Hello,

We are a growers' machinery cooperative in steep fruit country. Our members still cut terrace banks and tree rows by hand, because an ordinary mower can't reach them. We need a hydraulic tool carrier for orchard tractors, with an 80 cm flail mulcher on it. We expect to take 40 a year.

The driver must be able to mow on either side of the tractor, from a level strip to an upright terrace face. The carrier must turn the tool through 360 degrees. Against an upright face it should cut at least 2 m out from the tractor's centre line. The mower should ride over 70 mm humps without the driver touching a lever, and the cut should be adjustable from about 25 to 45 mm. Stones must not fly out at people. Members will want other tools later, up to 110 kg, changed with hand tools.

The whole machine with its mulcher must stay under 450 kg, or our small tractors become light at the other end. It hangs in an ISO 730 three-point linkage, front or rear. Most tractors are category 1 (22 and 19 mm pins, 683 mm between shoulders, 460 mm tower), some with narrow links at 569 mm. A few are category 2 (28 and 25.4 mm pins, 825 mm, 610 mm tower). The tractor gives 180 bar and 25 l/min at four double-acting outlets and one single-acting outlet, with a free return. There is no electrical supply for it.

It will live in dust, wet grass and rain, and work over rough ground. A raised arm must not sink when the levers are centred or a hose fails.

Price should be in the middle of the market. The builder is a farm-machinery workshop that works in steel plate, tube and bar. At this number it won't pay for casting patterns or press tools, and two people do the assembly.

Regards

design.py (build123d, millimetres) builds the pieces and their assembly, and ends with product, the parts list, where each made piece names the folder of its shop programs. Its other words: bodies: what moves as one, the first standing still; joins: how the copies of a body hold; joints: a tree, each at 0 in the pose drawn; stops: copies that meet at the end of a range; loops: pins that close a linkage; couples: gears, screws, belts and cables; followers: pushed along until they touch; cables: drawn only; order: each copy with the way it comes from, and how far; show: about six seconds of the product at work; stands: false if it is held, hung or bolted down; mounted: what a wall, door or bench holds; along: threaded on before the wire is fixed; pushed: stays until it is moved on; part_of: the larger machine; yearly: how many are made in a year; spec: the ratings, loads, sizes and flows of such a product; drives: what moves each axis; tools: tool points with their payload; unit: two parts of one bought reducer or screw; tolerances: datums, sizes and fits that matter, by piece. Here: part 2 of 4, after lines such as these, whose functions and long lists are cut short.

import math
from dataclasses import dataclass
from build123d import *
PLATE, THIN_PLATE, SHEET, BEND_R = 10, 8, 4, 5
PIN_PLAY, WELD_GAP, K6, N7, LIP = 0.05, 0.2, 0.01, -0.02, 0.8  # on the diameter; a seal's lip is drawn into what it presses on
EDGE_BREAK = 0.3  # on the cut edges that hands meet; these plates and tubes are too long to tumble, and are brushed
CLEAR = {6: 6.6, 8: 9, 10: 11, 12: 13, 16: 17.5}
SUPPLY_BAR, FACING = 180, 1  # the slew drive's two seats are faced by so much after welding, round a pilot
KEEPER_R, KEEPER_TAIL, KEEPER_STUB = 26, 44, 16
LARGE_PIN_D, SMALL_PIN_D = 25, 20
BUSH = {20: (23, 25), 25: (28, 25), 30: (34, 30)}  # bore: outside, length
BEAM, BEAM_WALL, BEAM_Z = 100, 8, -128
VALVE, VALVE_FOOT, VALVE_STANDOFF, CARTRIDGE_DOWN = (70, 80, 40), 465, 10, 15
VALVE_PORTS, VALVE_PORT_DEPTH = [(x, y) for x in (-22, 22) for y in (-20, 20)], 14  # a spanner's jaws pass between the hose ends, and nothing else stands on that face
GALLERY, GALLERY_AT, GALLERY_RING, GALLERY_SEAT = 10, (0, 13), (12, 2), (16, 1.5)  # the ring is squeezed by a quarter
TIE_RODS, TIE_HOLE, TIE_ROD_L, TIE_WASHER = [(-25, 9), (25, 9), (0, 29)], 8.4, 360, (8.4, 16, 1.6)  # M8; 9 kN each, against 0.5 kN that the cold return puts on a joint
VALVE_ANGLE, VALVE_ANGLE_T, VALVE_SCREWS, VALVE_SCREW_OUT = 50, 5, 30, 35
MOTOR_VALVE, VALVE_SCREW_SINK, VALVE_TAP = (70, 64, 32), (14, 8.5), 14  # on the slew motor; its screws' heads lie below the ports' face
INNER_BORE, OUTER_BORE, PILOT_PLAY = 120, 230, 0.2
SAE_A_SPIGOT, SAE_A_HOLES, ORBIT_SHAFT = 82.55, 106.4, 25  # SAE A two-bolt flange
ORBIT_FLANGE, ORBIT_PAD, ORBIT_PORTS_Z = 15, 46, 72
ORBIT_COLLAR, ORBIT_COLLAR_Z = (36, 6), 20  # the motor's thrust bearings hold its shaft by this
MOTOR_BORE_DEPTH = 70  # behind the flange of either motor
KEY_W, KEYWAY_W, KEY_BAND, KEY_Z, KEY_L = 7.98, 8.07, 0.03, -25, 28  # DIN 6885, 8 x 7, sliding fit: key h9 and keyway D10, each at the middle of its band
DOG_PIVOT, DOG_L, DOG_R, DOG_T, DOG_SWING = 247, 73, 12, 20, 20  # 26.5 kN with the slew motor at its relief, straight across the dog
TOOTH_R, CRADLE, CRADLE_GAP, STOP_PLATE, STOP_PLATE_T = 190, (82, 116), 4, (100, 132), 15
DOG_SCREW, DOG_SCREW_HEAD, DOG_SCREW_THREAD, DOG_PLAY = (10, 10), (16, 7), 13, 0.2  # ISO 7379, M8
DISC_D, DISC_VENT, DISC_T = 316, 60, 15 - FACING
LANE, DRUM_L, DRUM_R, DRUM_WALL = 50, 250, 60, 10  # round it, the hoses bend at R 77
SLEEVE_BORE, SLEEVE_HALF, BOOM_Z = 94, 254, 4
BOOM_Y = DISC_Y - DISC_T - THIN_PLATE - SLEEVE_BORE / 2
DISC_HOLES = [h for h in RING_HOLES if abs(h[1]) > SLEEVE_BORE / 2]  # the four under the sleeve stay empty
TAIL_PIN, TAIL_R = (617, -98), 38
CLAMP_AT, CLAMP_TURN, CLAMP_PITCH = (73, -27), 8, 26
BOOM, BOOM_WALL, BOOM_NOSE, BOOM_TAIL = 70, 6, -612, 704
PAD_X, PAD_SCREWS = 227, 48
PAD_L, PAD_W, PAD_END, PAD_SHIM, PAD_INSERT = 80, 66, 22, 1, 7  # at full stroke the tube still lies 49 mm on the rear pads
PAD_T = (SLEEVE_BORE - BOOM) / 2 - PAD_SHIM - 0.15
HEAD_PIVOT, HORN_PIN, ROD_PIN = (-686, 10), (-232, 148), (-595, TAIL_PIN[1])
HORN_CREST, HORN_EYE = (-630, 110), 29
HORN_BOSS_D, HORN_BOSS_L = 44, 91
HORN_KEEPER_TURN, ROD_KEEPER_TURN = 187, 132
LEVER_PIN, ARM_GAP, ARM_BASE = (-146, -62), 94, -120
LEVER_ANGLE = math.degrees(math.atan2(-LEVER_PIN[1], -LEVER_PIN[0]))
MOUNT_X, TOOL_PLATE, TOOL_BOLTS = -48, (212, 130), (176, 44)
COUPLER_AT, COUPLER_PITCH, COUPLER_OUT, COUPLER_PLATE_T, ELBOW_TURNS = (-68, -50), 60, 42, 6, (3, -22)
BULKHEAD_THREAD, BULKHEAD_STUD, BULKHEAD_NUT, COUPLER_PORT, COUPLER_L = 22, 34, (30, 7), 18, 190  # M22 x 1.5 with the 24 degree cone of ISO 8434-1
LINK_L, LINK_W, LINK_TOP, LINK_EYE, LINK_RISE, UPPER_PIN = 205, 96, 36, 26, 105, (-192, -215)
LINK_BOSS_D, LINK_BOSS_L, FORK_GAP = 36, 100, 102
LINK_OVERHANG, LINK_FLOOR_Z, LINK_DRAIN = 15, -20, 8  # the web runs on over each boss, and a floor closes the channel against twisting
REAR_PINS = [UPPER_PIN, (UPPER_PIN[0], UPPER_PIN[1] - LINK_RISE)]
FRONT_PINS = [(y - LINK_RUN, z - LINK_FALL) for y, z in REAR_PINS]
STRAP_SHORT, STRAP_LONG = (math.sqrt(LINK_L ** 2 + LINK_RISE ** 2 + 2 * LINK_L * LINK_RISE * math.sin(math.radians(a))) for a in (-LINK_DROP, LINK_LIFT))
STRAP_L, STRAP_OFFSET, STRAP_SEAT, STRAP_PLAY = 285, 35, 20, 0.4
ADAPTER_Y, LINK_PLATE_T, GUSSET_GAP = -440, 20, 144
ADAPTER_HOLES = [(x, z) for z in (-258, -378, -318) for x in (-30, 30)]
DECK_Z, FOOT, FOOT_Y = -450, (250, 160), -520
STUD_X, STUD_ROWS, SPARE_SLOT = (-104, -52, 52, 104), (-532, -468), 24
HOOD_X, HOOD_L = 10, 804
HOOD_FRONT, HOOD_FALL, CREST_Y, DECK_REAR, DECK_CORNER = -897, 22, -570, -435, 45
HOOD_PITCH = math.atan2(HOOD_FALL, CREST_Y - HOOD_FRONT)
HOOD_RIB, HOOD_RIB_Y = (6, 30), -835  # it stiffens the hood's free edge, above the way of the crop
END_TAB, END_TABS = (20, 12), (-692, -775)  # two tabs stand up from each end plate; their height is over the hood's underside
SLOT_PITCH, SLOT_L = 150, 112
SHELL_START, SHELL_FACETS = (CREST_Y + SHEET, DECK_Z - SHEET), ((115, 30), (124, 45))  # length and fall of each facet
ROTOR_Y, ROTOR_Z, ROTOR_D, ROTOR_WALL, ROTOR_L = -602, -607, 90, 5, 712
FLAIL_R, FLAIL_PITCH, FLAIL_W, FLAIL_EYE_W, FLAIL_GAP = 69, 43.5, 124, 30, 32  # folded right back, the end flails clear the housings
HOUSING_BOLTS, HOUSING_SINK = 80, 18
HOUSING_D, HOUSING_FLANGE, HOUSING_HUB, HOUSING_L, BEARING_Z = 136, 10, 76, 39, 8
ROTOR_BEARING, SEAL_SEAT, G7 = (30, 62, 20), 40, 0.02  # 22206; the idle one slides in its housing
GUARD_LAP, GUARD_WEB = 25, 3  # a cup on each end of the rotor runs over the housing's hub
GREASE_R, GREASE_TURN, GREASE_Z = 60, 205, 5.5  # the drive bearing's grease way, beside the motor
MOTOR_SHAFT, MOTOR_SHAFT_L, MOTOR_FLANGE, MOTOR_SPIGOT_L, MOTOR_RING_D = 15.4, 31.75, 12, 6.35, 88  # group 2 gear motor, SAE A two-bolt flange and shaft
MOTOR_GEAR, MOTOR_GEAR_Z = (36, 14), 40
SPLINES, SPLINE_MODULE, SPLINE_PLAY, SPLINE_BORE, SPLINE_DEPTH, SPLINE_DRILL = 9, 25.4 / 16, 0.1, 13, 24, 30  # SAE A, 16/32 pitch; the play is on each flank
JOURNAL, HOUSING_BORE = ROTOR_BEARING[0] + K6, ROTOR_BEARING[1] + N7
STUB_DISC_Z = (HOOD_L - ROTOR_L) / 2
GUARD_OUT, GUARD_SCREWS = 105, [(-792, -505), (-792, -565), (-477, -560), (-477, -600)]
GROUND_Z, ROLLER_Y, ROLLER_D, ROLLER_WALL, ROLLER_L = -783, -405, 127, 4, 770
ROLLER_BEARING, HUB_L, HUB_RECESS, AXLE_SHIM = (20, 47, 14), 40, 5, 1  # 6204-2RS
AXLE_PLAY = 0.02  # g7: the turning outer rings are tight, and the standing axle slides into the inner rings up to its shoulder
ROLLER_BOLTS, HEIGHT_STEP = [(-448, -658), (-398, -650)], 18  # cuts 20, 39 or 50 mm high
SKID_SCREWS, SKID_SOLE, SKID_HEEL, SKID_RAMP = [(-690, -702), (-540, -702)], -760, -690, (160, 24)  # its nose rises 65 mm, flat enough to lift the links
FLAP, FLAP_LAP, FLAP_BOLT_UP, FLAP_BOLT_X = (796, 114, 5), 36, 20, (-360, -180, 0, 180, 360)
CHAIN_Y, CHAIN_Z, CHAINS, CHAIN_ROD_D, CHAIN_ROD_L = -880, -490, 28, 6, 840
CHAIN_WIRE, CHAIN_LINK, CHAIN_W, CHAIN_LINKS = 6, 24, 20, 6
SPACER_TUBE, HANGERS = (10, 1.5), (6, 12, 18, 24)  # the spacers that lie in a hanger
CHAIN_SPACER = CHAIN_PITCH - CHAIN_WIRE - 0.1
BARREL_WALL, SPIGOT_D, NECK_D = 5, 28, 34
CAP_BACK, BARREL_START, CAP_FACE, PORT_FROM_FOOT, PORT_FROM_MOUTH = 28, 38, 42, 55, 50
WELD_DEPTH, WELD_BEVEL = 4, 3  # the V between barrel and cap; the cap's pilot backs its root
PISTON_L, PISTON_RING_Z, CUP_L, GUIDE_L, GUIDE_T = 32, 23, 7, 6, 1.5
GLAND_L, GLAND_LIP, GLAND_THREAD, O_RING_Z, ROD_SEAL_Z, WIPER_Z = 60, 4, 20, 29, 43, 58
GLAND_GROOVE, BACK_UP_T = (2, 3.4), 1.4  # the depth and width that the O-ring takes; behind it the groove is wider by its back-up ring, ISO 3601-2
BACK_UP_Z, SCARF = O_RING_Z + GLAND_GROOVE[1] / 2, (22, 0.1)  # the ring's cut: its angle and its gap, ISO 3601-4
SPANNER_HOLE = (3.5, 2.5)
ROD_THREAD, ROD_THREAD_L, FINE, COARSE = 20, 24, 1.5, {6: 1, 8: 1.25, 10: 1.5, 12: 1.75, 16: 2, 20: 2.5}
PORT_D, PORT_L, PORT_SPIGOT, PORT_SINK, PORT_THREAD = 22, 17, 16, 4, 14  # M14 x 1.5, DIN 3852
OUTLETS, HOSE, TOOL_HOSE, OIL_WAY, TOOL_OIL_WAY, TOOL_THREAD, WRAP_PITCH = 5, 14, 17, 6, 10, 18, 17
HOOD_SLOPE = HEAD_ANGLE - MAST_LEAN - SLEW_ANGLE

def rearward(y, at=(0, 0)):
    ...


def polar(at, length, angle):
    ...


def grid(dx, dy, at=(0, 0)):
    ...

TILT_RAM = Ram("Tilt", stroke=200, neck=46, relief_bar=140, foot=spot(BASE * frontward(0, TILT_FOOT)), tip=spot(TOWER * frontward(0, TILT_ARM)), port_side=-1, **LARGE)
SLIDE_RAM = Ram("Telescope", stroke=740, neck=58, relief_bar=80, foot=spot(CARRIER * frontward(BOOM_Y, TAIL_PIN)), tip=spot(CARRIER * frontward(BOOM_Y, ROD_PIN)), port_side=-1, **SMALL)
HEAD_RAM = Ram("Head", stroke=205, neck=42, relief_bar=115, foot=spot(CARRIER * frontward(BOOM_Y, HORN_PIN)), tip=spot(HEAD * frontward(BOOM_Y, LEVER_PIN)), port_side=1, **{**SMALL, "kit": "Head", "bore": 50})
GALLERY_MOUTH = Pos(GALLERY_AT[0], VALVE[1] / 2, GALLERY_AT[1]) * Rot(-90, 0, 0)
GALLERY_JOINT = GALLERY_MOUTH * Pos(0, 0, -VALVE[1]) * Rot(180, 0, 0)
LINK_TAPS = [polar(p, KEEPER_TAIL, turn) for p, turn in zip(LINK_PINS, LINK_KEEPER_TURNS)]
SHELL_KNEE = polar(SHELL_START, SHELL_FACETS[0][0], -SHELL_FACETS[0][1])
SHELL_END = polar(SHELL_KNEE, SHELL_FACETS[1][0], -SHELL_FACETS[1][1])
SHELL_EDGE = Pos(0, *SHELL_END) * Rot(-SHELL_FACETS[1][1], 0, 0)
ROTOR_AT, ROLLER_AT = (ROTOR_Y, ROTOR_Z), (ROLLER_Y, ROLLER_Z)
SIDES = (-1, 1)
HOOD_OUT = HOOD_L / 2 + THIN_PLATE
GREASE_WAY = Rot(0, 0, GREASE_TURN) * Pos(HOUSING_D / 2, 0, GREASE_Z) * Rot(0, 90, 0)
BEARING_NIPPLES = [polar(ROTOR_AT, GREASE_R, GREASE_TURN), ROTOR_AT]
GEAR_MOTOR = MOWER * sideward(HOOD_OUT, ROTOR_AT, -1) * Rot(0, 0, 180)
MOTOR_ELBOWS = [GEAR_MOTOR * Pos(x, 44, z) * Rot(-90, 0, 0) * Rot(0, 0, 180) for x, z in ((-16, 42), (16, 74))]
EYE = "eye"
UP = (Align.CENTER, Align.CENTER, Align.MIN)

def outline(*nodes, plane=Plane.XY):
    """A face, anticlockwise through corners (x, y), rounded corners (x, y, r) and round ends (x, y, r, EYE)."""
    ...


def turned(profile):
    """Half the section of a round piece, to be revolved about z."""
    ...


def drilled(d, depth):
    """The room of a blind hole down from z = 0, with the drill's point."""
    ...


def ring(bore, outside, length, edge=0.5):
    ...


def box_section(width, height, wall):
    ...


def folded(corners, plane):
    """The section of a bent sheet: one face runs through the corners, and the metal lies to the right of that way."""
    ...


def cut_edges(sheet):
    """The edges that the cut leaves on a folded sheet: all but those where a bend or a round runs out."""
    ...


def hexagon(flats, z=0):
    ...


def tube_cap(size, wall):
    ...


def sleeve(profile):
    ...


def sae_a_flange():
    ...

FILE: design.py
def make_orbital_motor():
    with BuildPart() as motor:
        extrude(sae_a_flange().rotate(Axis.Z, 90), ORBIT_FLANGE)
        revolve(turned([(0, -6), (SAE_A_SPIGOT - 0.05, -6, 1), (SAE_A_SPIGOT - 0.05, 0), (78, 0), (78, 74), (84, 74, 1), (84, 92), (82, 93), (84, 94), (84, 102), (82, 103), (84, 104),
                        (84, 136), (82, 137), (84, 138), (84, 150, 2), (0, 150)]), Axis.Z)
        with Locations((0, 0, ORBIT_PORTS_Z)):
            Box(ORBIT_PAD, 56, 50, align=(Align.MIN, Align.CENTER, Align.CENTER))
        with Locations((0, 0, 150)):
            with PolarLocations(32, 7):
                Cylinder(7, 8, align=UP)
        with GridLocations(0, SAE_A_HOLES, 1, 2):
            Hole(CLEAR[12] / 2)
        with Locations(Pos(0, 0, -6) * Rot(180, 0, 0)):  # the shaft's bore is blind
            Hole((ORBIT_SHAFT + 0.08) / 2, 6 + MOTOR_BORE_DEPTH)
        with Locations((0, 0, ORBIT_COLLAR_Z)):
            Cylinder((ORBIT_COLLAR[0] + 0.1) / 2, ORBIT_COLLAR[1] + 0.1, mode=Mode.SUBTRACT)
        with Locations(Pos(ORBIT_PAD, 0, ORBIT_PORTS_Z) * Rot(0, 90, 0)):
            with GridLocations(VALVE_SCREWS, 0, 2, 1):
                Hole(8 / 2, VALVE_TAP)
    return motor.part


def make_orbital_shaft():
    with BuildPart() as shaft:
        revolve(turned([(0, -42), (ORBIT_SHAFT + K6, -42, 1), (ORBIT_SHAFT + K6, 69.8), (0, 69.8)]), Axis.Z)
        with Locations((0, 0, ORBIT_COLLAR_Z)):
            Cylinder(ORBIT_COLLAR[0] / 2, ORBIT_COLLAR[1])
        with BuildSketch(Plane.YZ):  # DIN 6885 key, 8 x 7
            with Locations((0, KEY_Z)):
                SlotOverall(KEY_L, KEY_W, rotation=90)
        extrude(amount=15.5)
    return shaft.part


def valve_block(size, ports, port_thread, reach):
    """The setting screws of its two cartridges stand so far from the middle; the ways between ports and cartridges are not drawn."""
    with BuildPart() as valve:
        Box(*size, align=UP)
        chamfer(valve.edges().filter_by(Axis.Z), 2)
        with BuildSketch(Plane.YZ):
            with Locations((0, size[2] - CARTRIDGE_DOWN)):
                RegularPolygon(12, 6)
        extrude(amount=size[0] / 2 + 12, both=True)
        with Locations(Pos(0, 0, size[2] - CARTRIDGE_DOWN) * Rot(0, 90, 0)):
            Cylinder(8 / 2, 2 * reach)
        with Locations(*[(*p, size[2]) for p in VALVE_PORTS[:ports]]):
            Hole(port_thread / 2, VALVE_PORT_DEPTH)
    return valve.part


def make_counterbalance_valve():
    with BuildPart() as valve:
        add(valve_block(MOTOR_VALVE, 2, PORT_THREAD, 72))
        with Locations(*[(0, s * VALVE_SCREWS / 2, MOTOR_VALVE[2]) for s in SIDES]):
            CounterBoreHole(CLEAR[8] / 2, VALVE_SCREW_SINK[0] / 2, VALVE_SCREW_SINK[1])
    return valve.part


def bank_section(port_thread, gallery_depth):
    with BuildPart() as valve:
        add(valve_block(VALVE, 4, port_thread, 55))
        with Locations(*[rearward(0, p) for p in TIE_RODS]):
            Hole(TIE_HOLE / 2)
        with Locations(GALLERY_MOUTH):
            Hole(GALLERY / 2, gallery_depth)
    return valve.part


def make_check_valve():
    with BuildPart() as valve:
        add(bank_section(PORT_THREAD, VALVE[1]))
        with Locations(GALLERY_JOINT):
            Hole(GALLERY_SEAT[0] / 2, GALLERY_SEAT[1])
    return valve.part


def make_return_section():  # the tank gallery ends in the mulcher's return
    x, y = VALVE_PORTS[-1]
    gallery, floor = Vector(GALLERY_AT[0], y, GALLERY_AT[1]), Vector(x, y, VALVE[2] - VALVE_PORT_DEPTH)
    with BuildPart() as valve:
        add(bank_section(TOOL_THREAD, VALVE[1] / 2 - y + GALLERY))
        with Locations(Plane(gallery, z_dir=floor - gallery)):
            Cylinder(8 / 2, (floor - gallery).length, align=UP, mode=Mode.SUBTRACT)
    return valve.part


# ---------------------------------------------------------------- carrier
def make_carrier_disc():
    swing, root = math.radians(DOG_SWING), DISC_D / 2 - 10
    flank = lambda side, r, *corner: (side * ((DOG_PIVOT - r) * math.tan(swing) - DOG_R / math.cos(swing)), -r, *corner)
    with BuildPart() as disc:
        Cylinder(DISC_D / 2, DISC_T, align=UP)
        extrude(outline(flank(-1, root), flank(-1, TOOTH_R, 2), flank(1, TOOTH_R, 2), flank(1, root)), DISC_T)  # the stop's tooth: its flanks lie flat on the dog
        fillet([e for e in disc.edges().filter_by(Axis.Z) if -DISC_D / 2 < e.center().Y < -root], 8)
        chamfer(disc.edges().group_by(Axis.Z)[-1], EDGE_BREAK)
        Cylinder((OUTER_BORE - PILOT_PLAY) / 2, 2 * FACING)
        Hole(DISC_VENT / 2)  # vents the drum
        with Locations(*[(*h, DISC_T) for h in DISC_HOLES]):
            CounterSinkHole(CLEAR[16] / 2, 30 / 2, counter_sink_angle=90)
    return disc.part


DRUM_LEG = DRUM_L / 2 - DRUM_R


def make_drum_half():  # its legs lie behind the sleeve's webs, and butt against those of the other half
    with BuildPart() as half:
        with BuildSketch():
            SlotCenterToCenter(2 * DRUM_LEG, 2 * DRUM_R)
            SlotCenterToCenter(2 * DRUM_LEG, 2 * (DRUM_R - DRUM_WALL), mode=Mode.SUBTRACT)
        extrude(amount=LANE)
        split(bisect_by=Plane.YZ)
    return half.part


PAD_HOLES, PAD_SINK = grid(2 * PAD_X, PAD_SCREWS), 13.5


def sleeve_side(face, tapped):
    top, low = BOOM_Z + SLEEVE_BORE / 2 + THIN_PLATE, BOOM_Z - SLEEVE_BORE / 2 - THIN_PLATE
    with BuildPart() as side:
        extrude(outline((-SLEEVE_HALF, low, 3), (128, low, 60), (218, TAIL_PIN[1] - TAIL_R, 70), (*TAIL_PIN, TAIL_R, EYE), (SLEEVE_HALF, -44, 65), (SLEEVE_HALF, top, 3), (-SLEEVE_HALF, top, 3)), THIN_PLATE)
        chamfer(side.edges().filter_by(Plane.XY), EDGE_BREAK)
        with Locations(TAIL_PIN):
            Hole(SMALL_PIN_D / 2)
        with Locations(*[face * Pos(x, z) for x, z in PAD_HOLES]):
            CounterSinkHole(CLEAR[6] / 2, PAD_SINK / 2, counter_sink_angle=90)
        for at in tapped:
            with Locations(at):
                Hole(8 / 2)
    return side.part


def make_front_sleeve_side():
    return sleeve_side(Pos(0, BOOM_Z, THIN_PLATE), [polar(TAIL_PIN, KEEPER_TAIL, 180), CLAMP_AT])


def make_rear_sleeve_side():
    return sleeve_side(Pos(0, BOOM_Z, 0) * Rot(180, 0, 0), [])


def make_sleeve_web():
    with BuildPart() as web:
        Box(2 * SLEEVE_HALF - 6, SLEEVE_BORE, THIN_PLATE, align=UP)
        chamfer(web.edges().filter_by(Plane.XY), EDGE_BREAK)
        with Locations(*[(*h, THIN_PLATE) for h in PAD_HOLES]):
            CounterSinkHole(CLEAR[6] / 2, PAD_SINK / 2, counter_sink_angle=90)
    return web.part


def pad_plate(thickness):
    with BuildPart() as pad:
        with BuildSketch():
            with Locations((PAD_END - PAD_L / 2, 0)):
                RectangleRounded(PAD_L, PAD_W, 3)
        extrude(amount=thickness)
        with GridLocations(0, PAD_SCREWS, 1, 2):
            Hole(PAD_INSERT / 2)
    return pad.part


def make_wear_pad():
    return pad_plate(-PAD_T)


def make_pad_shim():  # 0.5 to 2 mm, chosen to take up the sleeve's welding and the pads' wear
    return pad_plate(PAD_SHIM)


def make_hose_clamp():
    with BuildPart() as clamp:
        Box(54, 30, 27, align=UP)
        with Locations(*[Pos(s * CLAMP_PITCH / 2, 0, 13.5) * Rot(90, 0, 0) for s in SIDES]):
            Hole(HOSE / 2)
        Hole(CLEAR[8] / 2)
    return clamp.part


def make_clamp_cover():
    with BuildPart() as cover:
        with BuildSketch():
            RectangleRounded(56, 32, 2)
        with BuildSketch(Plane.XY.offset(5)):
            RectangleRounded(22, 18, 2)
        loft()
        Hole(CLEAR[8] / 2)
    return cover.part


# ---------------------------------------------------------------- sliding tube and horn
def make_sliding_tube():
    with BuildPart() as tube:
        extrude(box_section(BOOM, BOOM, BOOM_WALL), BOOM_TAIL - BOOM_NOSE)
        chamfer(tube.edges().filter_by(Plane.XY), EDGE_BREAK)
    return tube.part


def make_tube_cap():
    return tube_cap(BOOM, BOOM_WALL)


HORN_TAPS = [polar(HORN_PIN, KEEPER_TAIL, HORN_KEEPER_TURN), polar(ROD_PIN, KEEPER_TAIL, ROD_KEEPER_TURN)]


def make_horn_plate():
    with BuildPart() as horn:
        extrude(outline((*ROD_PIN, 26, EYE), (-576, 56, 30), (*HORN_PIN, HORN_EYE, EYE), (*HORN_CREST, 100), (-686, 74, 15), (*HEAD_PIVOT, 36, EYE), (-705, -48, 25)), PLATE)
        chamfer(horn.edges().filter_by(Plane.XY), EDGE_BREAK)
        with Locations(HEAD_PIVOT):
            Hole(HORN_BOSS_D / 2)
        with Locations(HORN_PIN, ROD_PIN):
            Hole(SMALL_PIN_D / 2)
        with Locations(*HORN_TAPS):
            Hole(8 / 2)
    return horn.part


HORN_BOSS = ring(BUSH[LARGE_PIN_D][0], HORN_BOSS_D - WELD_GAP, HORN_BOSS_L, 1)


def make_horn_boss():
    return sleeve(HORN_BOSS)


# ---------------------------------------------------------------- cylinders
def barrel_profile(ram):
    relief = ram.mouth - GLAND_THREAD
    return [(ram.bore, BARREL_START), (ram.tube - 2 * WELD_DEPTH, BARREL_START), (ram.tube, BARREL_START + WELD_BEVEL), (ram.tube, ram.mouth), (ram.thread, ram.mouth),
            (ram.thread, relief), (ram.thread + 0.3, relief), (ram.thread + 0.3, relief - 3), (ram.bore + 1.5, relief - 3), (ram.bore, relief - 6)]


def barrel(ram):
    with BuildPart() as tube:
        revolve(turned(barrel_profile(ram)), Axis.Z)
        with Locations(*[Pos(0, 0, z) * Rot(0, 90, 0) for z in ram.ports]):
            Cylinder(PORT_SPIGOT / 2, ram.tube, align=UP, mode=Mode.SUBTRACT)
    return tube.part


def make_tilt_barrel():
    return barrel(TILT_RAM)


def make_telescope_barrel():
    return barrel(SLIDE_RAM)


def make_head_barrel():
    return barrel(HEAD_RAM)


def rod_profile(ram):
    collar, end, d = ram.nut_room + PISTON_L, ram.shoulder + ROD_THREAD_L, ram.rod
    return [(0, 0), (ram.nut, 0, 1.5), (ram.nut, ram.nut_room + 7), (ram.seat, ram.nut_room + 9), (ram.seat, collar), (d, collar, 1), (d, ram.shoulder, 0.5),
            (ROD_THREAD - 2.4, ram.shoulder), (ROD_THREAD - 2.4, ram.shoulder + 3), (ROD_THREAD, ram.shoulder + 3), (ROD_THREAD, end, 1.2), (0, end)]


def make_tilt_rod():
    return sleeve(rod_profile(TILT_RAM))


def make_telescope_rod():
    return sleeve(rod_profile(SLIDE_RAM))


def make_head_rod():
    return sleeve(rod_profile(HEAD_RAM))


def cap_profile(ram):
    spigot, pilot = SPIGOT_D - WELD_GAP, ram.bore - WELD_GAP
    return [(0, ram.eye_floor), (spigot, ram.eye_floor, 0.5), (spigot, CAP_BACK), (ram.tube, CAP_BACK, 2), (ram.tube, BARREL_START - WELD_BEVEL),
            (ram.tube - 2 * WELD_DEPTH, BARREL_START), (pilot, BARREL_START), (pilot, CAP_FACE, 1), (0, CAP_FACE)]


def make_large_cap():
    return sleeve(cap_profile(TILT_RAM))


def make_small_cap():
    return sleeve(cap_profile(SLIDE_RAM))


def make_head_cap():
    return sleeve(cap_profile(HEAD_RAM))


def neck_profile(ram):
    spigot, step = SPIGOT_D - WELD_GAP, ram.eye_d / 2 + 4
    return [(ROD_THREAD, ram.eye_floor), (spigot, ram.eye_floor, 0.5), (spigot, step), (NECK_D, step, 2), (NECK_D, ram.neck, 1), (ROD_THREAD, ram.neck)]


def make_tilt_neck():
    return sleeve(neck_profile(TILT_RAM))


def make_telescope_neck():
    return sleeve(neck_profile(SLIDE_RAM))


def make_head_neck():
    return sleeve(neck_profile(HEAD_RAM))


def eye_profile(ram):
    return ring(BUSH[ram.pin][0], ram.eye_d, ram.eye_w, 1)


def eye(ram):
    with BuildPart() as part:
        revolve(turned(eye_profile(ram)), Axis.Z)
        with Locations(Pos(0, ram.eye_floor, ram.eye_w / 2) * Rot(-90, 0, 0)):  # the seat of cap or neck
            Cylinder(SPIGOT_D / 2, ram.eye_d, align=UP, mode=Mode.SUBTRACT)
    return part.part


def make_large_eye():
    return eye(TILT_RAM)


def make_small_eye():
    return eye(HEAD_RAM)


def gland_profile(ram):
    land, bore, top, start = ram.bore - 0.1, ram.rod + 0.08, GLAND_L + GLAND_LIP, GLAND_L - GLAND_THREAD + 1
    seal_d, seal_l = ram.seal
    root, wet, dry = ram.bore - 2 * GLAND_GROOVE[0], BACK_UP_Z - GLAND_GROOVE[1], BACK_UP_Z + BACK_UP_T
    return [(bore, 0, 1), (ram.bore - 5, 0, 0.5), (ram.bore - 5, 22), (land, 22, 1), (land, wet), (root, wet), (root, dry), (land, dry),
            (land, start), (ram.thread, start, 1), (ram.thread, GLAND_L - 3), (ram.thread - 2.4, GLAND_L - 3), (ram.thread - 2.4, GLAND_L), (ram.tube, GLAND_L), (ram.tube, top, 1),
            (ram.rod + 6, top, 0.5), (ram.rod + 6, WIPER_Z + 4), (ram.rod + 8, WIPER_Z + 4), (ram.rod + 8, WIPER_Z), (bore, WIPER_Z),  # the wiper's lip stands out of this open mouth
            (bore, ROD_SEAL_Z + seal_l + 1), (seal_d, ROD_SEAL_Z + seal_l + 1), (seal_d, ROD_SEAL_Z), (bore, ROD_SEAL_Z)]


def spanner_holes(ram):
    return [(0, s * (ram.tube / 2 - 5.5), GLAND_L + GLAND_LIP) for s in SIDES]


def gland(ram):
    with BuildPart() as part:
        revolve(turned(gland_profile(ram)), Axis.Z)
        with Locations(*spanner_holes(ram)):
            add(drilled(*SPANNER_HOLE), mode=Mode.SUBTRACT)
    return part.part


def make_large_gland():
    return gland(TILT_RAM)


def make_small_gland():
    return gland(SLIDE_RAM)


def make_head_gland():
    return gland(HEAD_RAM)


def piston_profile(ram):
    land, bore = ram.bore - 0.3, ram.seat + 0.05
    grooves = [(3, CUP_L + 1, ram.bore - 10), ((PISTON_L - GUIDE_L) / 2, GUIDE_L, ram.bore - 2 * GUIDE_T), (PISTON_L - CUP_L - 4, CUP_L + 1, ram.bore - 10)]
    return [(bore, 0), (land, 0, 0.5), *[p for z, w, root in grooves for p in ((land, z), (root, z), (root, z + w), (land, z + w))], (land, PISTON_L, 0.5),
            (bore, PISTON_L), (bore, PISTON_RING_Z + 1.35), (ram.seat + 3.2, PISTON_RING_Z + 1.35), (ram.seat + 3.2, PISTON_RING_Z - 1.35), (bore, PISTON_RING_Z - 1.35)]


def make_large_piston():
    return sleeve(piston_profile(TILT_RAM))


def make_small_piston():
    return sleeve(piston_profile(SLIDE_RAM))


def make_head_piston():
    return sleeve(piston_profile(HEAD_RAM))


PORT = [(12.5, -PORT_SINK), (PORT_SPIGOT - 0.1, -PORT_SINK), (PORT_SPIGOT - 0.1, 0), (PORT_D, 0, 1), (PORT_D, PORT_L, 0.5), (PORT_THREAD, PORT_L), (PORT_THREAD, 2), (12.5, 2)]


def make_port_boss():
    return sleeve(PORT)


LARGE_SPACER = ring(LARGE_PIN_D + 0.3, 36, (BEAM - TILT_RAM.eye_w) / 2 - 0.5)
SMALL_SPACER = ring(SMALL_PIN_D + 0.3, 30, (SLEEVE_BORE - HEAD_RAM.eye_w) / 2 - 0.5)


def make_large_spacer():
    return sleeve(LARGE_SPACER)


def make_small_spacer():
    return sleeve(SMALL_SPACER)


# ---------------------------------------------------------------- tilt arm and parallelogram
ARM_TAPS = [polar((0, 0), KEEPER_TAIL, 180 + LEVER_ANGLE), polar(LEVER_PIN, KEEPER_TAIL, LEVER_ANGLE)]


def make_tilt_arm():
    with BuildPart() as arm:
        extrude(outline((-108, ARM_BASE), (47, ARM_BASE), (46, -50, 120), (0, 0, 28, EYE), (*LEVER_PIN, 26, EYE)), PLATE)
        Hole(LARGE_PIN_D / 2)
        with Locations(LEVER_PIN):
            Hole(SMALL_PIN_D / 2)
        with Locations(*ARM_TAPS):
            Hole(8 / 2)
    return arm.part


def make_tool_plate():
    with BuildPart() as plate:
        with BuildSketch():
            RectangleRounded(*TOOL_PLATE, 10)
        extrude(amount=PLATE)
        with Locations(*grid(*TOOL_BOLTS)):
            Hole(CLEAR[12] / 2)
    return plate.part


def make_coupler_plate():
    half = COUPLER_PITCH / 2
    with BuildPart() as plate:
        extrude(outline((-half - 12, 0), (half + 12, 0), (half, COUPLER_OUT, 21, EYE), (-half, COUPLER_OUT, 21, EYE)), COUPLER_PLATE_T)
        with Locations((-half, COUPLER_OUT), (half, COUPLER_OUT)):
            Hole((BULKHEAD_THREAD + 0.5) / 2)
    return plate.part


FORK_TOP, FORK_BACK = ARM_BASE - 2 * PLATE, ADAPTER_Y + LINK_PLATE_T
REAR_FORK = [(BOOM_Y - 25, FORK_TOP), *[(*p, KEEPER_R, EYE) for p in REAR_PINS[::-1]], (BOOM_Y + 57, FORK_TOP)]

FRONT_FORK = [(FORK_BACK, -402), *[(*p, KEEPER_R, EYE) for p in FRONT_PINS[::-1]], (FORK_BACK, -236)]


def fork(corners, pins, taps=()):  # each pair is welded with a link and two shims between them as a gauge
    with BuildPart() as plate:
        extrude(outline(*corners), PLATE)
        with Locations(*pins):
            Hole(LARGE_PIN_D / 2)
        for at in taps:
            with Locations(at):
                Hole(8 / 2)
    return plate.part


def make_rear_fork():
    return fork(REAR_FORK, REAR_PINS)


def make_front_fork():
    return fork(FRONT_FORK, FRONT_PINS)


def make_rear_keeper_fork():
    return fork(REAR_FORK, REAR_PINS, LINK_TAPS[::2])


def make_front_keeper_fork():
    return fork(FRONT_FORK, FRONT_PINS, LINK_TAPS[1::2])


LINK_SECTION = [(-LINK_W / 2, -LINK_EYE), (-LINK_W / 2, LINK_TOP), (LINK_W / 2, LINK_TOP), (LINK_W / 2, -LINK_EYE)]


def make_link():
    near, far = -LINK_OVERHANG, LINK_L + LINK_OVERHANG
    with BuildPart() as link:
        extrude(folded(LINK_SECTION, Plane.YZ.offset(-LINK_EYE - 1)), LINK_L + 2 * LINK_EYE + 2)
        extrude(outline((0, 0, LINK_EYE - 1, EYE), (LINK_L, 0, LINK_EYE - 1, EYE), (far, 24), (far, LINK_TOP + 1), (near, LINK_TOP + 1), (near, 24), plane=Plane.XZ), LINK_W, both=True, mode=Mode.INTERSECT)
        with Locations(Rot(90, 0, 0), Pos(LINK_L, 0, 0) * Rot(90, 0, 0)):
            Hole(LINK_BOSS_D / 2)
    return link.part


LINK_BOSS = ring(BUSH[LARGE_PIN_D][0], LINK_BOSS_D - WELD_GAP, LINK_BOSS_L)


def make_link_boss():
    return sleeve(LINK_BOSS)


def make_link_floor():  # it butts on both bosses, and rain runs out at whichever end is lower
    length = LINK_L - 2 * math.sqrt((LINK_BOSS_D / 2) ** 2 - (LINK_FLOOR_Z + SHEET) ** 2)
    with BuildPart() as floor:
        with BuildSketch():
            Rectangle(length, LINK_W - 2 * SHEET - WELD_GAP)
        extrude(amount=SHEET)
        with GridLocations(length - 3 * LINK_DRAIN, 0, 2, 1):
            Hole(LINK_DRAIN / 2)
    return floor.part


def make_float_strap():
    with BuildPart() as strap:
        extrude(outline((0, 0, 21, EYE), (STRAP_L, -20, 8), (STRAP_L, 20, 8)), PLATE)
        chamfer(strap.edges().filter_by(Plane.XY), EDGE_BREAK)
        Hole((STRAP_SEAT + STRAP_PLAY) / 2)
        with BuildSketch():  # the slot's ends are the float's two stops
            with Locations(((STRAP_SHORT + STRAP_LONG) / 2, 0)):
                SlotOverall(STRAP_LONG - STRAP_SHORT + STRAP_SEAT, STRAP_SEAT + STRAP_PLAY)
        extrude(amount=PLATE, mode=Mode.SUBTRACT)
    return strap.part


def make_link_plate():
    with BuildPart() as plate:
        extrude(outline((-70, -410, 6), (70, -410, 6), (70, -228, 6), (-70, -228, 6)), LINK_PLATE_T)
        with Locations(*ADAPTER_HOLES):
            Hole(16 / 2)
    return plate.part


# ---------------------------------------------------------------- adapter
def make_adapter_plate():
    right = [(GUSSET_GAP / 2, -415), (GUSSET_GAP / 2, -235), (46, -224, 2), (46, -211, 3)]
    with BuildPart() as plate:
        extrude(outline(*right, *[(-x, *rest) for x, *rest in right[::-1]]), PLATE)
        with Locations(*ADAPTER_HOLES):
            Hole(CLEAR[16] / 2)
    return plate.part


def make_gusset():
    foot = DECK_Z + PLATE
    with BuildPart() as gusset:
        extrude(outline((-592, foot), (ADAPTER_Y, foot), (ADAPTER_Y, -235), (-505, -235, 40), (-592, foot + 15, 10)), PLATE)
    return gusset.part


def make_foot_plate():
    with BuildPart() as plate:
        with BuildSketch():
            with Locations((0, FOOT_Y)):
                RectangleRounded(*FOOT, 15)
            with Locations(*[(x, sum(STUD_ROWS) / 2) for x in STUD_X[::3]]):
                SlotOverall(SPARE_SLOT, CLEAR[10], mode=Mode.SUBTRACT)
        extrude(amount=PLATE)
        with Locations(*[(x, y) for y in STUD_ROWS for x in STUD_X]):
            Hole(CLEAR[10] / 2)
    return plate.part


def make_clamp_bar():
    with BuildPart() as bar:
        with BuildSketch():
            RectangleRounded(FOOT[0], 26, 3)
        extrude(amount=PLATE)
        with Locations(*[(x, 0) for x in STUD_X]):
            Hole(10 / 2)
    return bar.part


# ---------------------------------------------------------------- mulcher
DECK_FOOT = SHELL_KNEE[1] - (DECK_REAR - SHEET - SHELL_KNEE[0]) * math.tan(math.radians(SHELL_FACETS[1][1]))
HOOD_SECTION = [(HOOD_FRONT, DECK_Z - HOOD_FALL), (CREST_Y, DECK_Z), (DECK_REAR, DECK_Z), (DECK_REAR, DECK_FOOT)]
SHELL_SECTION = [SHELL_START, SHELL_KNEE, SHELL_END]
GUARD_SECTION = [(-811, SHEET), (-774, SHEET), (-730, GUARD_OUT), (-505, GUARD_OUT), (-505, SHEET), (-464, SHEET)]


def make_hood(brushed=True):
    half, fold = HOOD_L / 2, DECK_REAR - BEND_R - SHEET - 3
    with BuildPart() as hood:
        extrude(folded(HOOD_SECTION, Plane.YZ), half, both=True)
        deck = Plane.XY.offset(DECK_Z + 1)
        corner = extrude(outline((half + 1, CREST_Y + 12), (half + 1, DECK_REAR + 1), (half - DECK_CORNER, DECK_REAR + 1), (half - DECK_CORNER, fold), (half, CREST_Y + 12), plane=deck), -120, mode=Mode.SUBTRACT)
        mirror(corner, Plane.YZ, mode=Mode.SUBTRACT)
        with BuildSketch(deck):  # the adapter's studs pass through these
            with Locations(*[(k * SLOT_PITCH, STUD_ROWS[0]) for k in range(-2, 3)], *[(k * SLOT_PITCH, STUD_ROWS[1]) for k in (-1, 0)]):
                SlotOverall(SLOT_L, CLEAR[10])
        extrude(amount=-SHEET - 2, mode=Mode.SUBTRACT)
        if brushed:
            chamfer(cut_edges(hood.part), EDGE_BREAK)
    return hood.part


def under_hood(y):
    """The place on the underside of the hood's front slope."""
    return y, DECK_Z - (CREST_Y - y) * math.tan(HOOD_PITCH) - SHEET / math.cos(HOOD_PITCH)


def make_hood_rib():
    with BuildPart() as rib:
        Box(*HOOD_RIB, HOOD_L, align=UP)
    return rib.part


def make_rear_shell(brushed=True):
    with BuildPart() as shell:
        extrude(folded(SHELL_SECTION, Plane.YZ), HOOD_L / 2, both=True)
        if brushed:
            chamfer(cut_edges(shell.part), EDGE_BREAK)
        with Locations(*[SHELL_EDGE * Pos(x, -FLAP_BOLT_UP, 1) for x in FLAP_BOLT_X]):
            Hole(CLEAR[8] / 2, SHEET + 2)
    return shell.part


BEARING_HOLES = grid(HOUSING_BOLTS, HOUSING_BOLTS, ROTOR_AT)
MOTOR_HOLES = [(ROTOR_Y + s * SAE_A_HOLES / 2, ROTOR_Z) for s in SIDES]


def end_plate(tapped, nipple, motor=False):
    front, throat = HOOD_FRONT - 3, CHAIN_Y + CHAIN_W / 2 + 5  # the chains swing out past the throat
    with BuildPart() as plate:
        extrude(outline((front, DECK_Z - 19, 8), (front, CHAIN_Z - 12, 8), (throat, CHAIN_Z - 26, 10), (-808, -700, 8), (-760, -718, 30), (-475, -718, 15), (-460, -685, 15), (-355, -678, 20), (-355, -610, 30),
                        (-455, -505, 60), (CREST_Y + 10, DECK_Z + 5, 60)), THIN_PLATE)
        with BuildSketch():
            with Locations(*[Pos(*under_hood(y)) * Rot(0, 0, math.degrees(HOOD_PITCH)) for y in END_TABS]):
                RectangleRounded(END_TAB[0], 2 * END_TAB[1], 3)
        extrude(amount=THIN_PLATE)
        chamfer(plate.edges().filter_by(Plane.XY), EDGE_BREAK)
        with Locations(*ROLLER_BOLTS):
            Hole(CLEAR[10] / 2)
        with Locations(*BEARING_HOLES):
            Hole(CLEAR[8] / 2)
        with Locations((CHAIN_Y, CHAIN_Z)):
            Hole(CLEAR[CHAIN_ROD_D] / 2)
        with Locations(*tapped):
            Hole(8 / 2)
        with Locations(nipple):
            Hole(6 / 2)
        if motor:  # the housing has screws of its own, so the rotor stays in place when the motor comes off
            with Locations(ROTOR_AT):
                Hole((MOTOR_RING_D + 0.6) / 2)
            with Locations(*MOTOR_HOLES):
                Hole(CLEAR[10] / 2)
            with Locations(*[Pos(*h) * Rot(180, 0, 0) for h in BEARING_HOLES]):
                CounterSinkHole(CLEAR[8] / 2, HOUSING_SINK / 2, counter_sink_angle=90)
    return plate.part


def make_drive_end_plate():
    return end_plate(SKID_SCREWS + GUARD_SCREWS, BEARING_NIPPLES[0], motor=True)


def make_idle_end_plate():
    return end_plate(SKID_SCREWS, BEARING_NIPPLES[1])


def make_motor_guard(brushed=True):  # it stands on z = 0; x runs to the hood's rear and y down
    with BuildPart() as guard:
        extrude(folded(GUARD_SECTION, Plane.XZ.offset(-470)), -240)
        extrude(outline((-820, 485), (-715, 485), (-600, 500, 40), (-525, 545), (-460, 545), (-460, 615), (-525, 615), (-560, 680, 20), (-665, 680, 20), (-715, 585), (-820, 585)), GUARD_OUT + 1, mode=Mode.INTERSECT)
        if brushed:
            chamfer(cut_edges(guard.part), EDGE_BREAK)
        with Locations(*[(y, -z, SHEET) for y, z in GUARD_SCREWS]):
            Hole(CLEAR[8] / 2, SHEET)
        with Locations((BEARING_NIPPLES[0][0], -BEARING_NIPPLES[0][1], GUARD_OUT)):  # for the grease gun
            Hole(20 / 2, SHEET)
    return guard.part


def make_skid():
    nose = polar((SKID_HEEL, SKID_SOLE), SKID_RAMP[0], 180 - SKID_RAMP[1])
    with BuildPart() as skid:
        extrude(outline((*nose, 6), (SKID_HEEL, SKID_SOLE, 120), (-510, SKID_SOLE, 10), (-510, -686, 8), (-760, -686, 40), (nose[0] + 6, nose[1] + 22, 6)), THIN_PLATE)
        chamfer(skid.edges().filter_by(Plane.XY), EDGE_BREAK)
        with Locations(*SKID_SCREWS):
            Hole(CLEAR[8] / 2)
    return skid.part


def make_roller_bracket():
    pivot, stay = ROLLER_BOLTS
    reach, angle = math.dist(pivot, stay), math.degrees(math.atan2(stay[1] - pivot[1], stay[0] - pivot[0]))
    heights = [polar(pivot, reach, angle + k * math.degrees(HEIGHT_STEP / reach)) for k in (-1, 0, 1)]
    with BuildPart() as bracket:
        extrude(outline((*pivot, 20, EYE), (*ROLLER_AT, 28, EYE), (*heights[0], 20, EYE), (*heights[2], 20, EYE)), THIN_PLATE)
        with Locations(pivot, *heights):
            Hole(CLEAR[10] / 2)
        with Locations(ROLLER_AT):
            Hole(CLEAR[12] / 2)
    return bracket.part


def round_tube(d, wall, length):
    with BuildPart() as tube:
        Cylinder(d / 2, length, align=UP)
        Hole(d / 2 - wall)
    return tube.part


def make_rotor_tube():  # the welded rotor is balanced to G 6.3, and the flails are matched by mass
    return round_tube(ROTOR_D, ROTOR_WALL, ROTOR_L)


def make_rotor_lug():  # each pair is welded with its sleeve bolted in as a gauge
    with BuildPart() as lug:
        extrude(outline((0, 0, 17, EYE), (30 - FLAIL_R, 26), (30 - FLAIL_R, -26)), THIN_PLATE)
        with Locations((-FLAIL_R, 0)):
            Hole(ROTOR_D / 2)
        Hole(12.3 / 2)
    return lug.part


SHOULDER_Z, CIRCLIP = BEARING_Z + ROTOR_BEARING[2], (28.6, 1.6)  # DIN 471 groove for 30
STUB_END = 3


def stub_profile():
    disc = ROTOR_D - 2 * ROTOR_WALL - WELD_GAP
    return [(0, STUB_END), (JOURNAL, STUB_END, 1), (JOURNAL, BEARING_Z - CIRCLIP[1]), (CIRCLIP[0], BEARING_Z - CIRCLIP[1]), (CIRCLIP[0], BEARING_Z), (JOURNAL, BEARING_Z), (JOURNAL, SHOULDER_Z),
            (SEAL_SEAT, SHOULDER_Z, 1.5), (SEAL_SEAT, STUB_DISC_Z), (disc, STUB_DISC_Z, 1), (disc, STUB_DISC_Z + 15, 1), (0, STUB_DISC_Z + 15)]


def spline(play, root, tip):
    """The corners of the motor's spline between two diameters, with so much play on each flank."""
    pitch, slope = SPLINES * SPLINE_MODULE / 2, math.radians(30 - 90 / SPLINES)
    half = lambda r: math.pi * SPLINE_MODULE / 4 + play / math.cos(slope) + (pitch - r) * math.tan(slope)
    tooth = [(d / 2, side * math.degrees(math.asin(2 * half(d / 2) / d))) for side, d in ((-1, root), (-1, tip), (1, tip), (1, root))]
    return [polar((0, 0), r, angle + k * 360 / SPLINES) for k in range(SPLINES) for r, angle in tooth]


HUB_SPLINE = spline(SPLINE_PLAY, SPLINE_BORE - 0.2, MOTOR_SHAFT + 0.6)


def make_idle_stub():  # solid, so that no grease gets into the tube
    with BuildPart() as stub:
        revolve(turned(stub_profile()), Axis.Z)
        revolve(turned([(0, STUB_END), (2.9, STUB_END), (0, STUB_END + 2.5)]), Axis.Z, mode=Mode.SUBTRACT)  # centre for grinding
    return stub.part


def make_drive_stub():  # the motor's spline lies loose in it, in the bearing's grease, and carries torque only
    with BuildPart() as stub:
        revolve(turned(stub_profile()), Axis.Z)
        with Locations(Pos(0, 0, STUB_END) * Rot(180, 0, 0)):
            add(drilled(SPLINE_BORE, SPLINE_DRILL), mode=Mode.SUBTRACT)
        extrude(outline(*HUB_SPLINE, plane=Plane.XY.offset(STUB_END)), SPLINE_DEPTH, mode=Mode.SUBTRACT)
    return stub.part


WRAP_GUARD = [(HOUSING_HUB + 4, HOUSING_L - GUARD_LAP, 0.5), (ROTOR_D, HOUSING_L - GUARD_LAP, 0.5), (ROTOR_D, STUB_DISC_Z, 2), (SEAL_SEAT + WELD_GAP, STUB_DISC_Z, 0.5),
              (SEAL_SEAT + WELD_GAP, STUB_DISC_Z - GUARD_WEB), (HOUSING_HUB + 4, STUB_DISC_Z - GUARD_WEB)]


def make_wrap_guard():  # keeps grass and twine from the seal; stitch-welded to the tube's end once the stubs are ground
    return sleeve(WRAP_GUARD)


def housing_profile(bore, *shoulder):
    return [(bore, 0, 1), (HOUSING_D, 0, 1), (HOUSING_D, HOUSING_FLANGE, 1), (HOUSING_HUB, HOUSING_FLANGE), (HOUSING_HUB, HOUSING_L, 1), (bore, HOUSING_L, 0.5), *shoulder]


HOUSING = housing_profile(HOUSING_BORE, (HOUSING_BORE, SHOULDER_Z + 3), (55, SHOULDER_Z + 3), (55, SHOULDER_Z), (HOUSING_BORE, SHOULDER_Z))
IDLE_HOUSING = housing_profile(ROTOR_BEARING[1] + G7)
GREASE_WAY_L = (HOUSING_D - HOUSING_BORE) / 2 + 1


def make_bearing_housing():  # it locates the rotor
    with BuildPart() as housing:
        revolve(turned(HOUSING), Axis.Z)
        with Locations(*grid(HOUSING_BOLTS, HOUSING_BOLTS)):
            Hole(8 / 2)
        with GridLocations(SAE_A_HOLES, 0, 2, 1):
            Hole(10 / 2)
        with Locations(GREASE_WAY):  # plugged at the rim
            Hole(4.2 / 2, GREASE_WAY_L)
            Hole(5 / 2, 7)
        with Locations(Pos(*polar((0, 0), GREASE_R, GREASE_TURN)) * Rot(180, 0, 0)):  # from the nipple in the end plate
            add(drilled(3, GREASE_Z), mode=Mode.SUBTRACT)
    return housing.part


def make_idle_housing():  # the bearing floats in its plain bore, and takes up the welded hood's width and the rotor's warming
    with BuildPart() as housing:
        revolve(turned(IDLE_HOUSING), Axis.Z)
        with Locations(*grid(HOUSING_BOLTS, HOUSING_BOLTS)):
            Hole(8 / 2)
    return housing.part


RING_NOSE, RING_PILOT, RING_SHORT = (54, 58), 3.5, 0.4  # the ring ends short of the motor, which so seats on the end plate however thin that is rolled
RING_TOP = THIN_PLATE - RING_SHORT
MOTOR_RING = [(RING_NOSE[0], -BEARING_Z), (RING_NOSE[1], -BEARING_Z), (RING_NOSE[1], -RING_PILOT), (HOUSING_BORE - PIN_PLAY, -RING_PILOT, 0.5), (HOUSING_BORE - PIN_PLAY, 0), (MOTOR_RING_D, 0),
              (MOTOR_RING_D, RING_TOP, 0.5), (SAE_A_SPIGOT, RING_TOP, 0.5), (SAE_A_SPIGOT, RING_TOP - MOTOR_SPIGOT_L), (RING_NOSE[0], RING_TOP - MOTOR_SPIGOT_L)]


def make_motor_ring():  # centres the motor's SAE A spigot on the housing, and holds the bearing's outer ring
    with BuildPart() as part:
        revolve(turned(MOTOR_RING), Axis.Z)
        with Locations(Pos(0, 0, -GREASE_Z) * Rot(0, 90, 0)):  # the grease comes round the nose and in through these
            Hole(2.5 / 2)
    return part.part


def make_flail():  # forged hammer with a ground edge
    with BuildPart() as flail:
        extrude(outline((0, -8), (48, -8, 25), (62, 10, 15), (63, 27), (54, 13), (42, 4, 12), (0, 8)), FLAIL_W / 2, both=True)
        eye_w, w = FLAIL_EYE_W / 2, FLAIL_W / 2
        extrude(outline((0, -eye_w), (24, -eye_w, 6), (50, -w, 8), (70, -w), (70, w), (50, w, 8), (24, eye_w, 6), (0, eye_w), plane=Plane.XZ), 40, both=True, mode=Mode.INTERSECT)
        Cylinder(15, FLAIL_EYE_W)
        Hole(18 / 2)
    return flail.part


FLAIL_SLEEVE = ring(12.3, 17, FLAIL_GAP)


def make_flail_sleeve():
    return sleeve(FLAIL_SLEEVE)


def make_gear_motor():
    with BuildPart() as motor:
        extrude(sae_a_flange(), MOTOR_FLANGE)
        with BuildSketch():
            with Locations((0, -16)):
                RectangleRounded(84, 100, 24)
        extrude(amount=92)
        with Locations((0, 26, 58)):  # port block with the anti-cavitation valve
            Box(58, 36, 62)
        revolve(turned([(0, -MOTOR_SPIGOT_L), (SAE_A_SPIGOT - 0.05, -MOTOR_SPIGOT_L, 1), (SAE_A_SPIGOT - 0.05, 0), (0, 0)]), Axis.Z)
        with GridLocations(SAE_A_HOLES, 0, 2, 1):
            Hole(CLEAR[10] / 2)
        with Locations(Pos(0, 0, -MOTOR_SPIGOT_L) * Rot(180, 0, 0)):
            Hole((MOTOR_SHAFT + 0.2) / 2, MOTOR_SPIGOT_L + MOTOR_BORE_DEPTH)
        with Locations((0, 0, MOTOR_GEAR_Z)):
            Cylinder((MOTOR_GEAR[0] + 0.1) / 2, MOTOR_GEAR[1] + 0.1, mode=Mode.SUBTRACT)
        with Locations(*[GEAR_MOTOR.inverse() * e for e in MOTOR_ELBOWS]):
            Hole(TOOL_THREAD / 2, 14)
    return motor.part


def make_gear_motor_shaft():
    with BuildPart() as shaft:
        extrude(outline(*spline(0, SPLINE_BORE - 0.6, MOTOR_SHAFT)), -MOTOR_SHAFT_L)
        revolve(turned([(0, -MOTOR_SHAFT_L), (MOTOR_SHAFT + 0.2, -MOTOR_SHAFT_L, 1.2), (MOTOR_SHAFT + 0.2, 0), (0, 0)]), Axis.Z, mode=Mode.INTERSECT)
        revolve(turned([(0, -MOTOR_SPIGOT_L - 1.5), (MOTOR_SHAFT + 0.1, -MOTOR_SPIGOT_L - 1.5), (MOTOR_SHAFT + 0.1, 69.8), (0, 69.8)]), Axis.Z)
        with Locations((0, 0, MOTOR_GEAR_Z)):
            Cylinder(MOTOR_GEAR[0] / 2, MOTOR_GEAR[1])
    return shaft.part


def make_roller_tube():
    return sleeve(ring(ROLLER_D - 2 * ROLLER_WALL, ROLLER_D, ROLLER_L, EDGE_BREAK))


HUB_SEAT, HUB_CLIP = HUB_RECESS + 2 * ROLLER_BEARING[2], (49.5, 1.85)  # DIN 472 groove for 47
HUB_BORE, AXLE_D = ROLLER_BEARING[1] + N7, ROLLER_BEARING[0] - AXLE_PLAY
HUB_DISC, HUB_D = (ROLLER_D - 2 * ROLLER_WALL - WELD_GAP, 12), 62
HUB = [(HUB_BORE, 0, 0.5), (HUB_DISC[0], 0, 1), (*HUB_DISC, 1), (HUB_D, HUB_DISC[1]), (HUB_D, HUB_L, 1), (40, HUB_L), (40, HUB_SEAT), (HUB_BORE, HUB_SEAT),
       (HUB_BORE, HUB_RECESS), (HUB_CLIP[0], HUB_RECESS), (HUB_CLIP[0], HUB_RECESS - HUB_CLIP[1]), (HUB_BORE, HUB_RECESS - HUB_CLIP[1])]
AXLE_START = ROLLER_L / 2 - HOOD_OUT + AXLE_SHIM
AXLE = [(0, AXLE_START), (26, AXLE_START, 0.5), (26, HUB_RECESS), (AXLE_D, HUB_RECESS), (AXLE_D, HUB_SEAT, 1), (0, HUB_SEAT)]
AXLE_TAP, AXLE_DRILL = 20, 25


def make_roller_hub():
    return sleeve(HUB)


def make_roller_axle():
    with BuildPart() as axle:
        revolve(turned(AXLE), Axis.Z)
        with Locations(Pos(0, 0, AXLE_START) * Rot(180, 0, 0)):
            Hole(12 / 2, AXLE_TAP)
            add(drilled(10.2, AXLE_DRILL), mode=Mode.SUBTRACT)
    return axle.part


def make_rear_flap():  # it hangs along y from its row of bolts
    with BuildPart() as flap:
        with Locations((0, FLAP_BOLT_UP - FLAP_LAP)):
            Box(FLAP[0], FLAP[1] + FLAP_LAP - FLAP_BOLT_UP, FLAP[2], align=(Align.CENTER, Align.MIN, Align.MIN))
        with Locations(*[(x, 0) for x in FLAP_BOLT_X]):
            Hole(CLEAR[8] / 2)
    return flap.part


def make_flap_strip():
    with BuildPart() as strip:
        with BuildSketch():
            RectangleRounded(FLAP[0], 28, 3)
        extrude(amount=SHEET)
        chamfer(strip.edges().filter_by(Plane.XY), EDGE_BREAK)
        with Locations(*[(x, 0) for x in FLAP_BOLT_X]):
            Hole(CLEAR[8] / 2)
    return strip.part


def make_chain():
    """Its first link sits on the rod, which runs along x; the others hang plumb."""
    r = (CHAIN_W - CHAIN_WIRE) / 2
    with BuildPart() as link:
        with BuildSketch(Plane.YZ) as loop:
            with Locations((0, -CHAIN_LINK / 2)):
                SlotOverall(CHAIN_LINK + CHAIN_WIRE, 2 * r, rotation=90)
        path = loop.sketch.wire()
        sweep(Face(Wire.make_circle(CHAIN_WIRE / 2, Plane(path @ 0, z_dir=path % 0))), path=path)
    first = Pos(0, 0, CHAIN_ROD_D / 2)
    hook = first * Pos(0, 0, -CHAIN_LINK - CHAIN_WIRE / 2) * Rot(0, -HOOD_SLOPE, 0) * Pos(0, 0, CHAIN_WIRE / 2 + 0.1)
    return Part([first * link.part.solid()] + [hook * Pos(0, 0, -k * (CHAIN_LINK - 0.02)) * Rot(0, 0, 90 * (k + 1)) * link.part.solid() for k in range(CHAIN_LINKS - 1)])


def make_chain_spacer():
    return round_tube(*SPACER_TUBE, CHAIN_SPACER)


def make_chain_hanger():
    with BuildPart() as hanger:
        extrude(outline(under_hood(CHAIN_Y - 11), (CHAIN_Y, CHAIN_Z, 13, EYE), under_hood(CHAIN_Y + 22)), THIN_PLATE)
        with Locations((CHAIN_Y, CHAIN_Z)):
            Hole((SPACER_TUBE[0] + 0.6) / 2)
    return hanger.part


# ---------------------------------------------------------------- standard parts
HEX = {6: (10, 4, 5.2, 7), 8: (13, 5.3, 6.8, 9.2), 10: (16, 6.4, 8.4, 11.4), 12: (18, 7.5, 10.8, 14.4), 16: (24, 10, 14.8, 19.6), 20: (30, 12.5, 18, 24)}  # flats, head, nut, lock nut
FLANGED = {8: (13, 8.1, 18, 1.2), 12: (16, 11.5, 26.6, 1.8), 16: (21, 14.4, 35, 2.4)}  # DIN 6921: flats, head, flange, its edge
SOCKET = {6: (10, 4), 8: (13, 6), 10: (16, 8), 12: (18, 10), 16: (24, 14)}  # head, key


def make_hex_bolt(d, length):
    flats, head = HEX[d][:2]
    with BuildPart() as bolt:
        revolve(turned([(0, 0), (1.2 * flats, 0, 0.1 * flats), (1.2 * flats, head, 0.1 * flats), (0, head)]), Axis.Z)
        extrude(hexagon(flats), head, mode=Mode.INTERSECT)
        revolve(turned([(0, -length), (d, -length, 0.6), (d, 0), (0, 0)]), Axis.Z)
    return bolt.part


def make_flange_bolt(d, length):
    flats, head, flange, edge = FLANGED[d]
    with BuildPart() as bolt:
        revolve(turned([(0, 0), (1.2 * flats, 0), (1.2 * flats, head, 0.1 * flats), (0, head)]), Axis.Z)
        extrude(hexagon(flats), head, mode=Mode.INTERSECT)
        revolve(turned([(0, -length), (d, -length, 0.6), (d, 0), (flange, 0), (flange, edge), (flats - 1, 2.2 * edge), (0, 2.2 * edge)]), Axis.Z)
    return bolt.part


def make_cap_screw(d, length):
    head, key = SOCKET[d]
    with BuildPart() as screw:
        revolve(turned([(0, -length), (d, -length, 0.6), (d, 0), (head, 0), (head, d, 0.1 * d), (0, d)]), Axis.Z)
        extrude(hexagon(key, d), -0.55 * d, mode=Mode.SUBTRACT)
    return screw.part


def make_countersunk_screw(d, length, head, key):
    with BuildPart() as screw:
        revolve(turned([(0, -length), (d, -length, 0.6), (d, (d - head) / 2), (head, 0), (0, 0)]), Axis.Z)
        extrude(hexagon(key), -0.4 * d, mode=Mode.SUBTRACT)
    return screw.part


def make_set_screw(d, length, key):
    with BuildPart() as screw:
        revolve(turned([(0, -length), (d, -length, 0.6), (d, 0), (0, 0)]), Axis.Z)
        extrude(hexagon(key), -0.45 * d, mode=Mode.SUBTRACT)
    return screw.part


def make_dog_screw():  # ISO 7379
    (d, length), (head, high) = DOG_SCREW, DOG_SCREW_HEAD
    with BuildPart() as screw:
        revolve(turned([(0, -DOG_SCREW_THREAD), (8, -DOG_SCREW_THREAD, 0.75), (8, -2.8), (6.25, -2.8), (6.25, 0), (d, 0, 0.3), (d, length), (head, length), (head, length + high, 0.6), (0, length + high)]), Axis.Z)
        extrude(hexagon(5, length + high), -4.2, mode=Mode.SUBTRACT)
    return screw.part


def make_lock_nut(d):
    flats, _, high, collar = HEX[d]
    with BuildPart() as nut:
        revolve(turned([(d, 0), (1.2 * flats, 0, 0.1 * flats), (1.2 * flats, high, 0.1 * flats), (0.94 * flats, high), (0.8 * flats, collar), (d, collar)]), Axis.Z)
        extrude(hexagon(flats), collar, mode=Mode.INTERSECT)
    return nut.part


def make_stud(d, length):
    return sleeve([(0, -length), (d, -length, 0.6), (d, 0), (0, 0)])


def make_washer(bore, outside, thickness):
    return round_tube(outside, (outside - bore) / 2, thickness)


def make_bush(bore):
    return sleeve(ring(bore, *BUSH[bore], 0.4))


def make_o_ring(bore, cord):
    with BuildPart() as seal:
        Torus((bore + cord) / 2, cord / 2)
    return seal.part


def make_cup_seal(bore, outside, height):
    """The lips open toward +z."""
    w, lip = outside - bore, LIP / (outside - bore)
    return sleeve([(bore + w * a, height * b) for a, b in ((0.1, 0), (0.9, 0), (1 + lip, 0.82), (0.88, 1), (0.7, 1), (0.5, 0.55), (0.3, 1), (0.12, 1), (-lip, 0.82))])


def make_wiper(rod):
    return sleeve([(rod + 2, 0), (rod + 8, 0), (rod + 8, 4), (rod + 5, 4), (rod + 1, 7), (rod - LIP, 7), (rod - LIP, 6), (rod + 2, 3)])


def make_shaft_seal(bore, outside):
    return sleeve([(bore, 0), (outside, 0), (outside, 7), (outside - 5, 7), (outside - 5, 2), (bore + 4, 2), (bore + 4, 6.5), (bore - LIP, 5), (bore + 2, 1.5)])


def make_circlip(bore, outside, thickness):
    with BuildPart() as clip:
        with BuildSketch():
            Circle(outside / 2)
            Circle(bore / 2, mode=Mode.SUBTRACT)
            Rectangle(outside, 5, align=(Align.MIN, Align.CENTER), mode=Mode.SUBTRACT)
        extrude(amount=thickness)
    return clip.part


def make_guide_ring(ram):
    return make_circlip(ram.bore - 2 * GUIDE_T, ram.bore - 0.05, GUIDE_L)


def make_back_up_ring(ram):  # it shuts the gap on the O-ring's dry side, and opens at its scarf cut to pass the gland's land
    angle, gap = SCARF
    with BuildPart() as back_up:
        Cylinder(ram.bore / 2, BACK_UP_T, align=UP)
        Hole(ram.bore / 2 - GLAND_GROOVE[0])
        with Locations(Pos(ram.bore / 2, 0, BACK_UP_T / 2) * Rot(angle, 0, 0)):
            Box(4 * GLAND_GROOVE[0], 6 * BACK_UP_T, gap, mode=Mode.SUBTRACT)
    return back_up.part


def make_outer_ring(bore, outside, width):
    """With its rolling elements and shields, which stand back from the faces."""
    race, rim = bore + 0.32 * (outside - bore) + 0.04, outside - 0.25 * (outside - bore)
    return sleeve([(race, 1), (rim, 1), (rim, 0), (outside, 0, 0.3), (outside, width, 0.3), (rim, width), (rim, width - 1), (race, width - 1)])


def make_ribbed_inner_ring(bore, outside, width):
    """Its two ribs keep the rollers or balls, and with them the outer ring."""
    race, rib = bore + 0.32 * (outside - bore), 0.95
    return sleeve([(bore, 0, 0.3), (race + 3, 0, 0.3), (race + 3, rib), (race, rib), (race, width - rib), (race + 3, width - rib), (race + 3, width, 0.3), (bore, width, 0.3)])


def make_grease_nipple():  # DIN 71412 A
    with BuildPart() as nipple:
        revolve(turned([(2.5, -5.5), (6, -5.5, 0.6), (6, 3), (4.9, 4.4), (4.9, 5.8), (6.5, 6.8), (6.5, 7.9), (3.2, 10.5), (0, 10.5), (0, 3), (2.5, 3)]), Axis.Z)
        with BuildSketch():
            RegularPolygon(7 / 2, 6, major_radius=False, rotation=30)
            Circle(2.5 / 2, mode=Mode.SUBTRACT)
        extrude(amount=3)
        with Locations((0, 0, 10.5)):
            Cylinder(1, 1, mode=Mode.SUBTRACT)
            with Locations((0, 0, -0.9)):  # the ball that closes it
                Sphere(0.9)
    return nipple.part
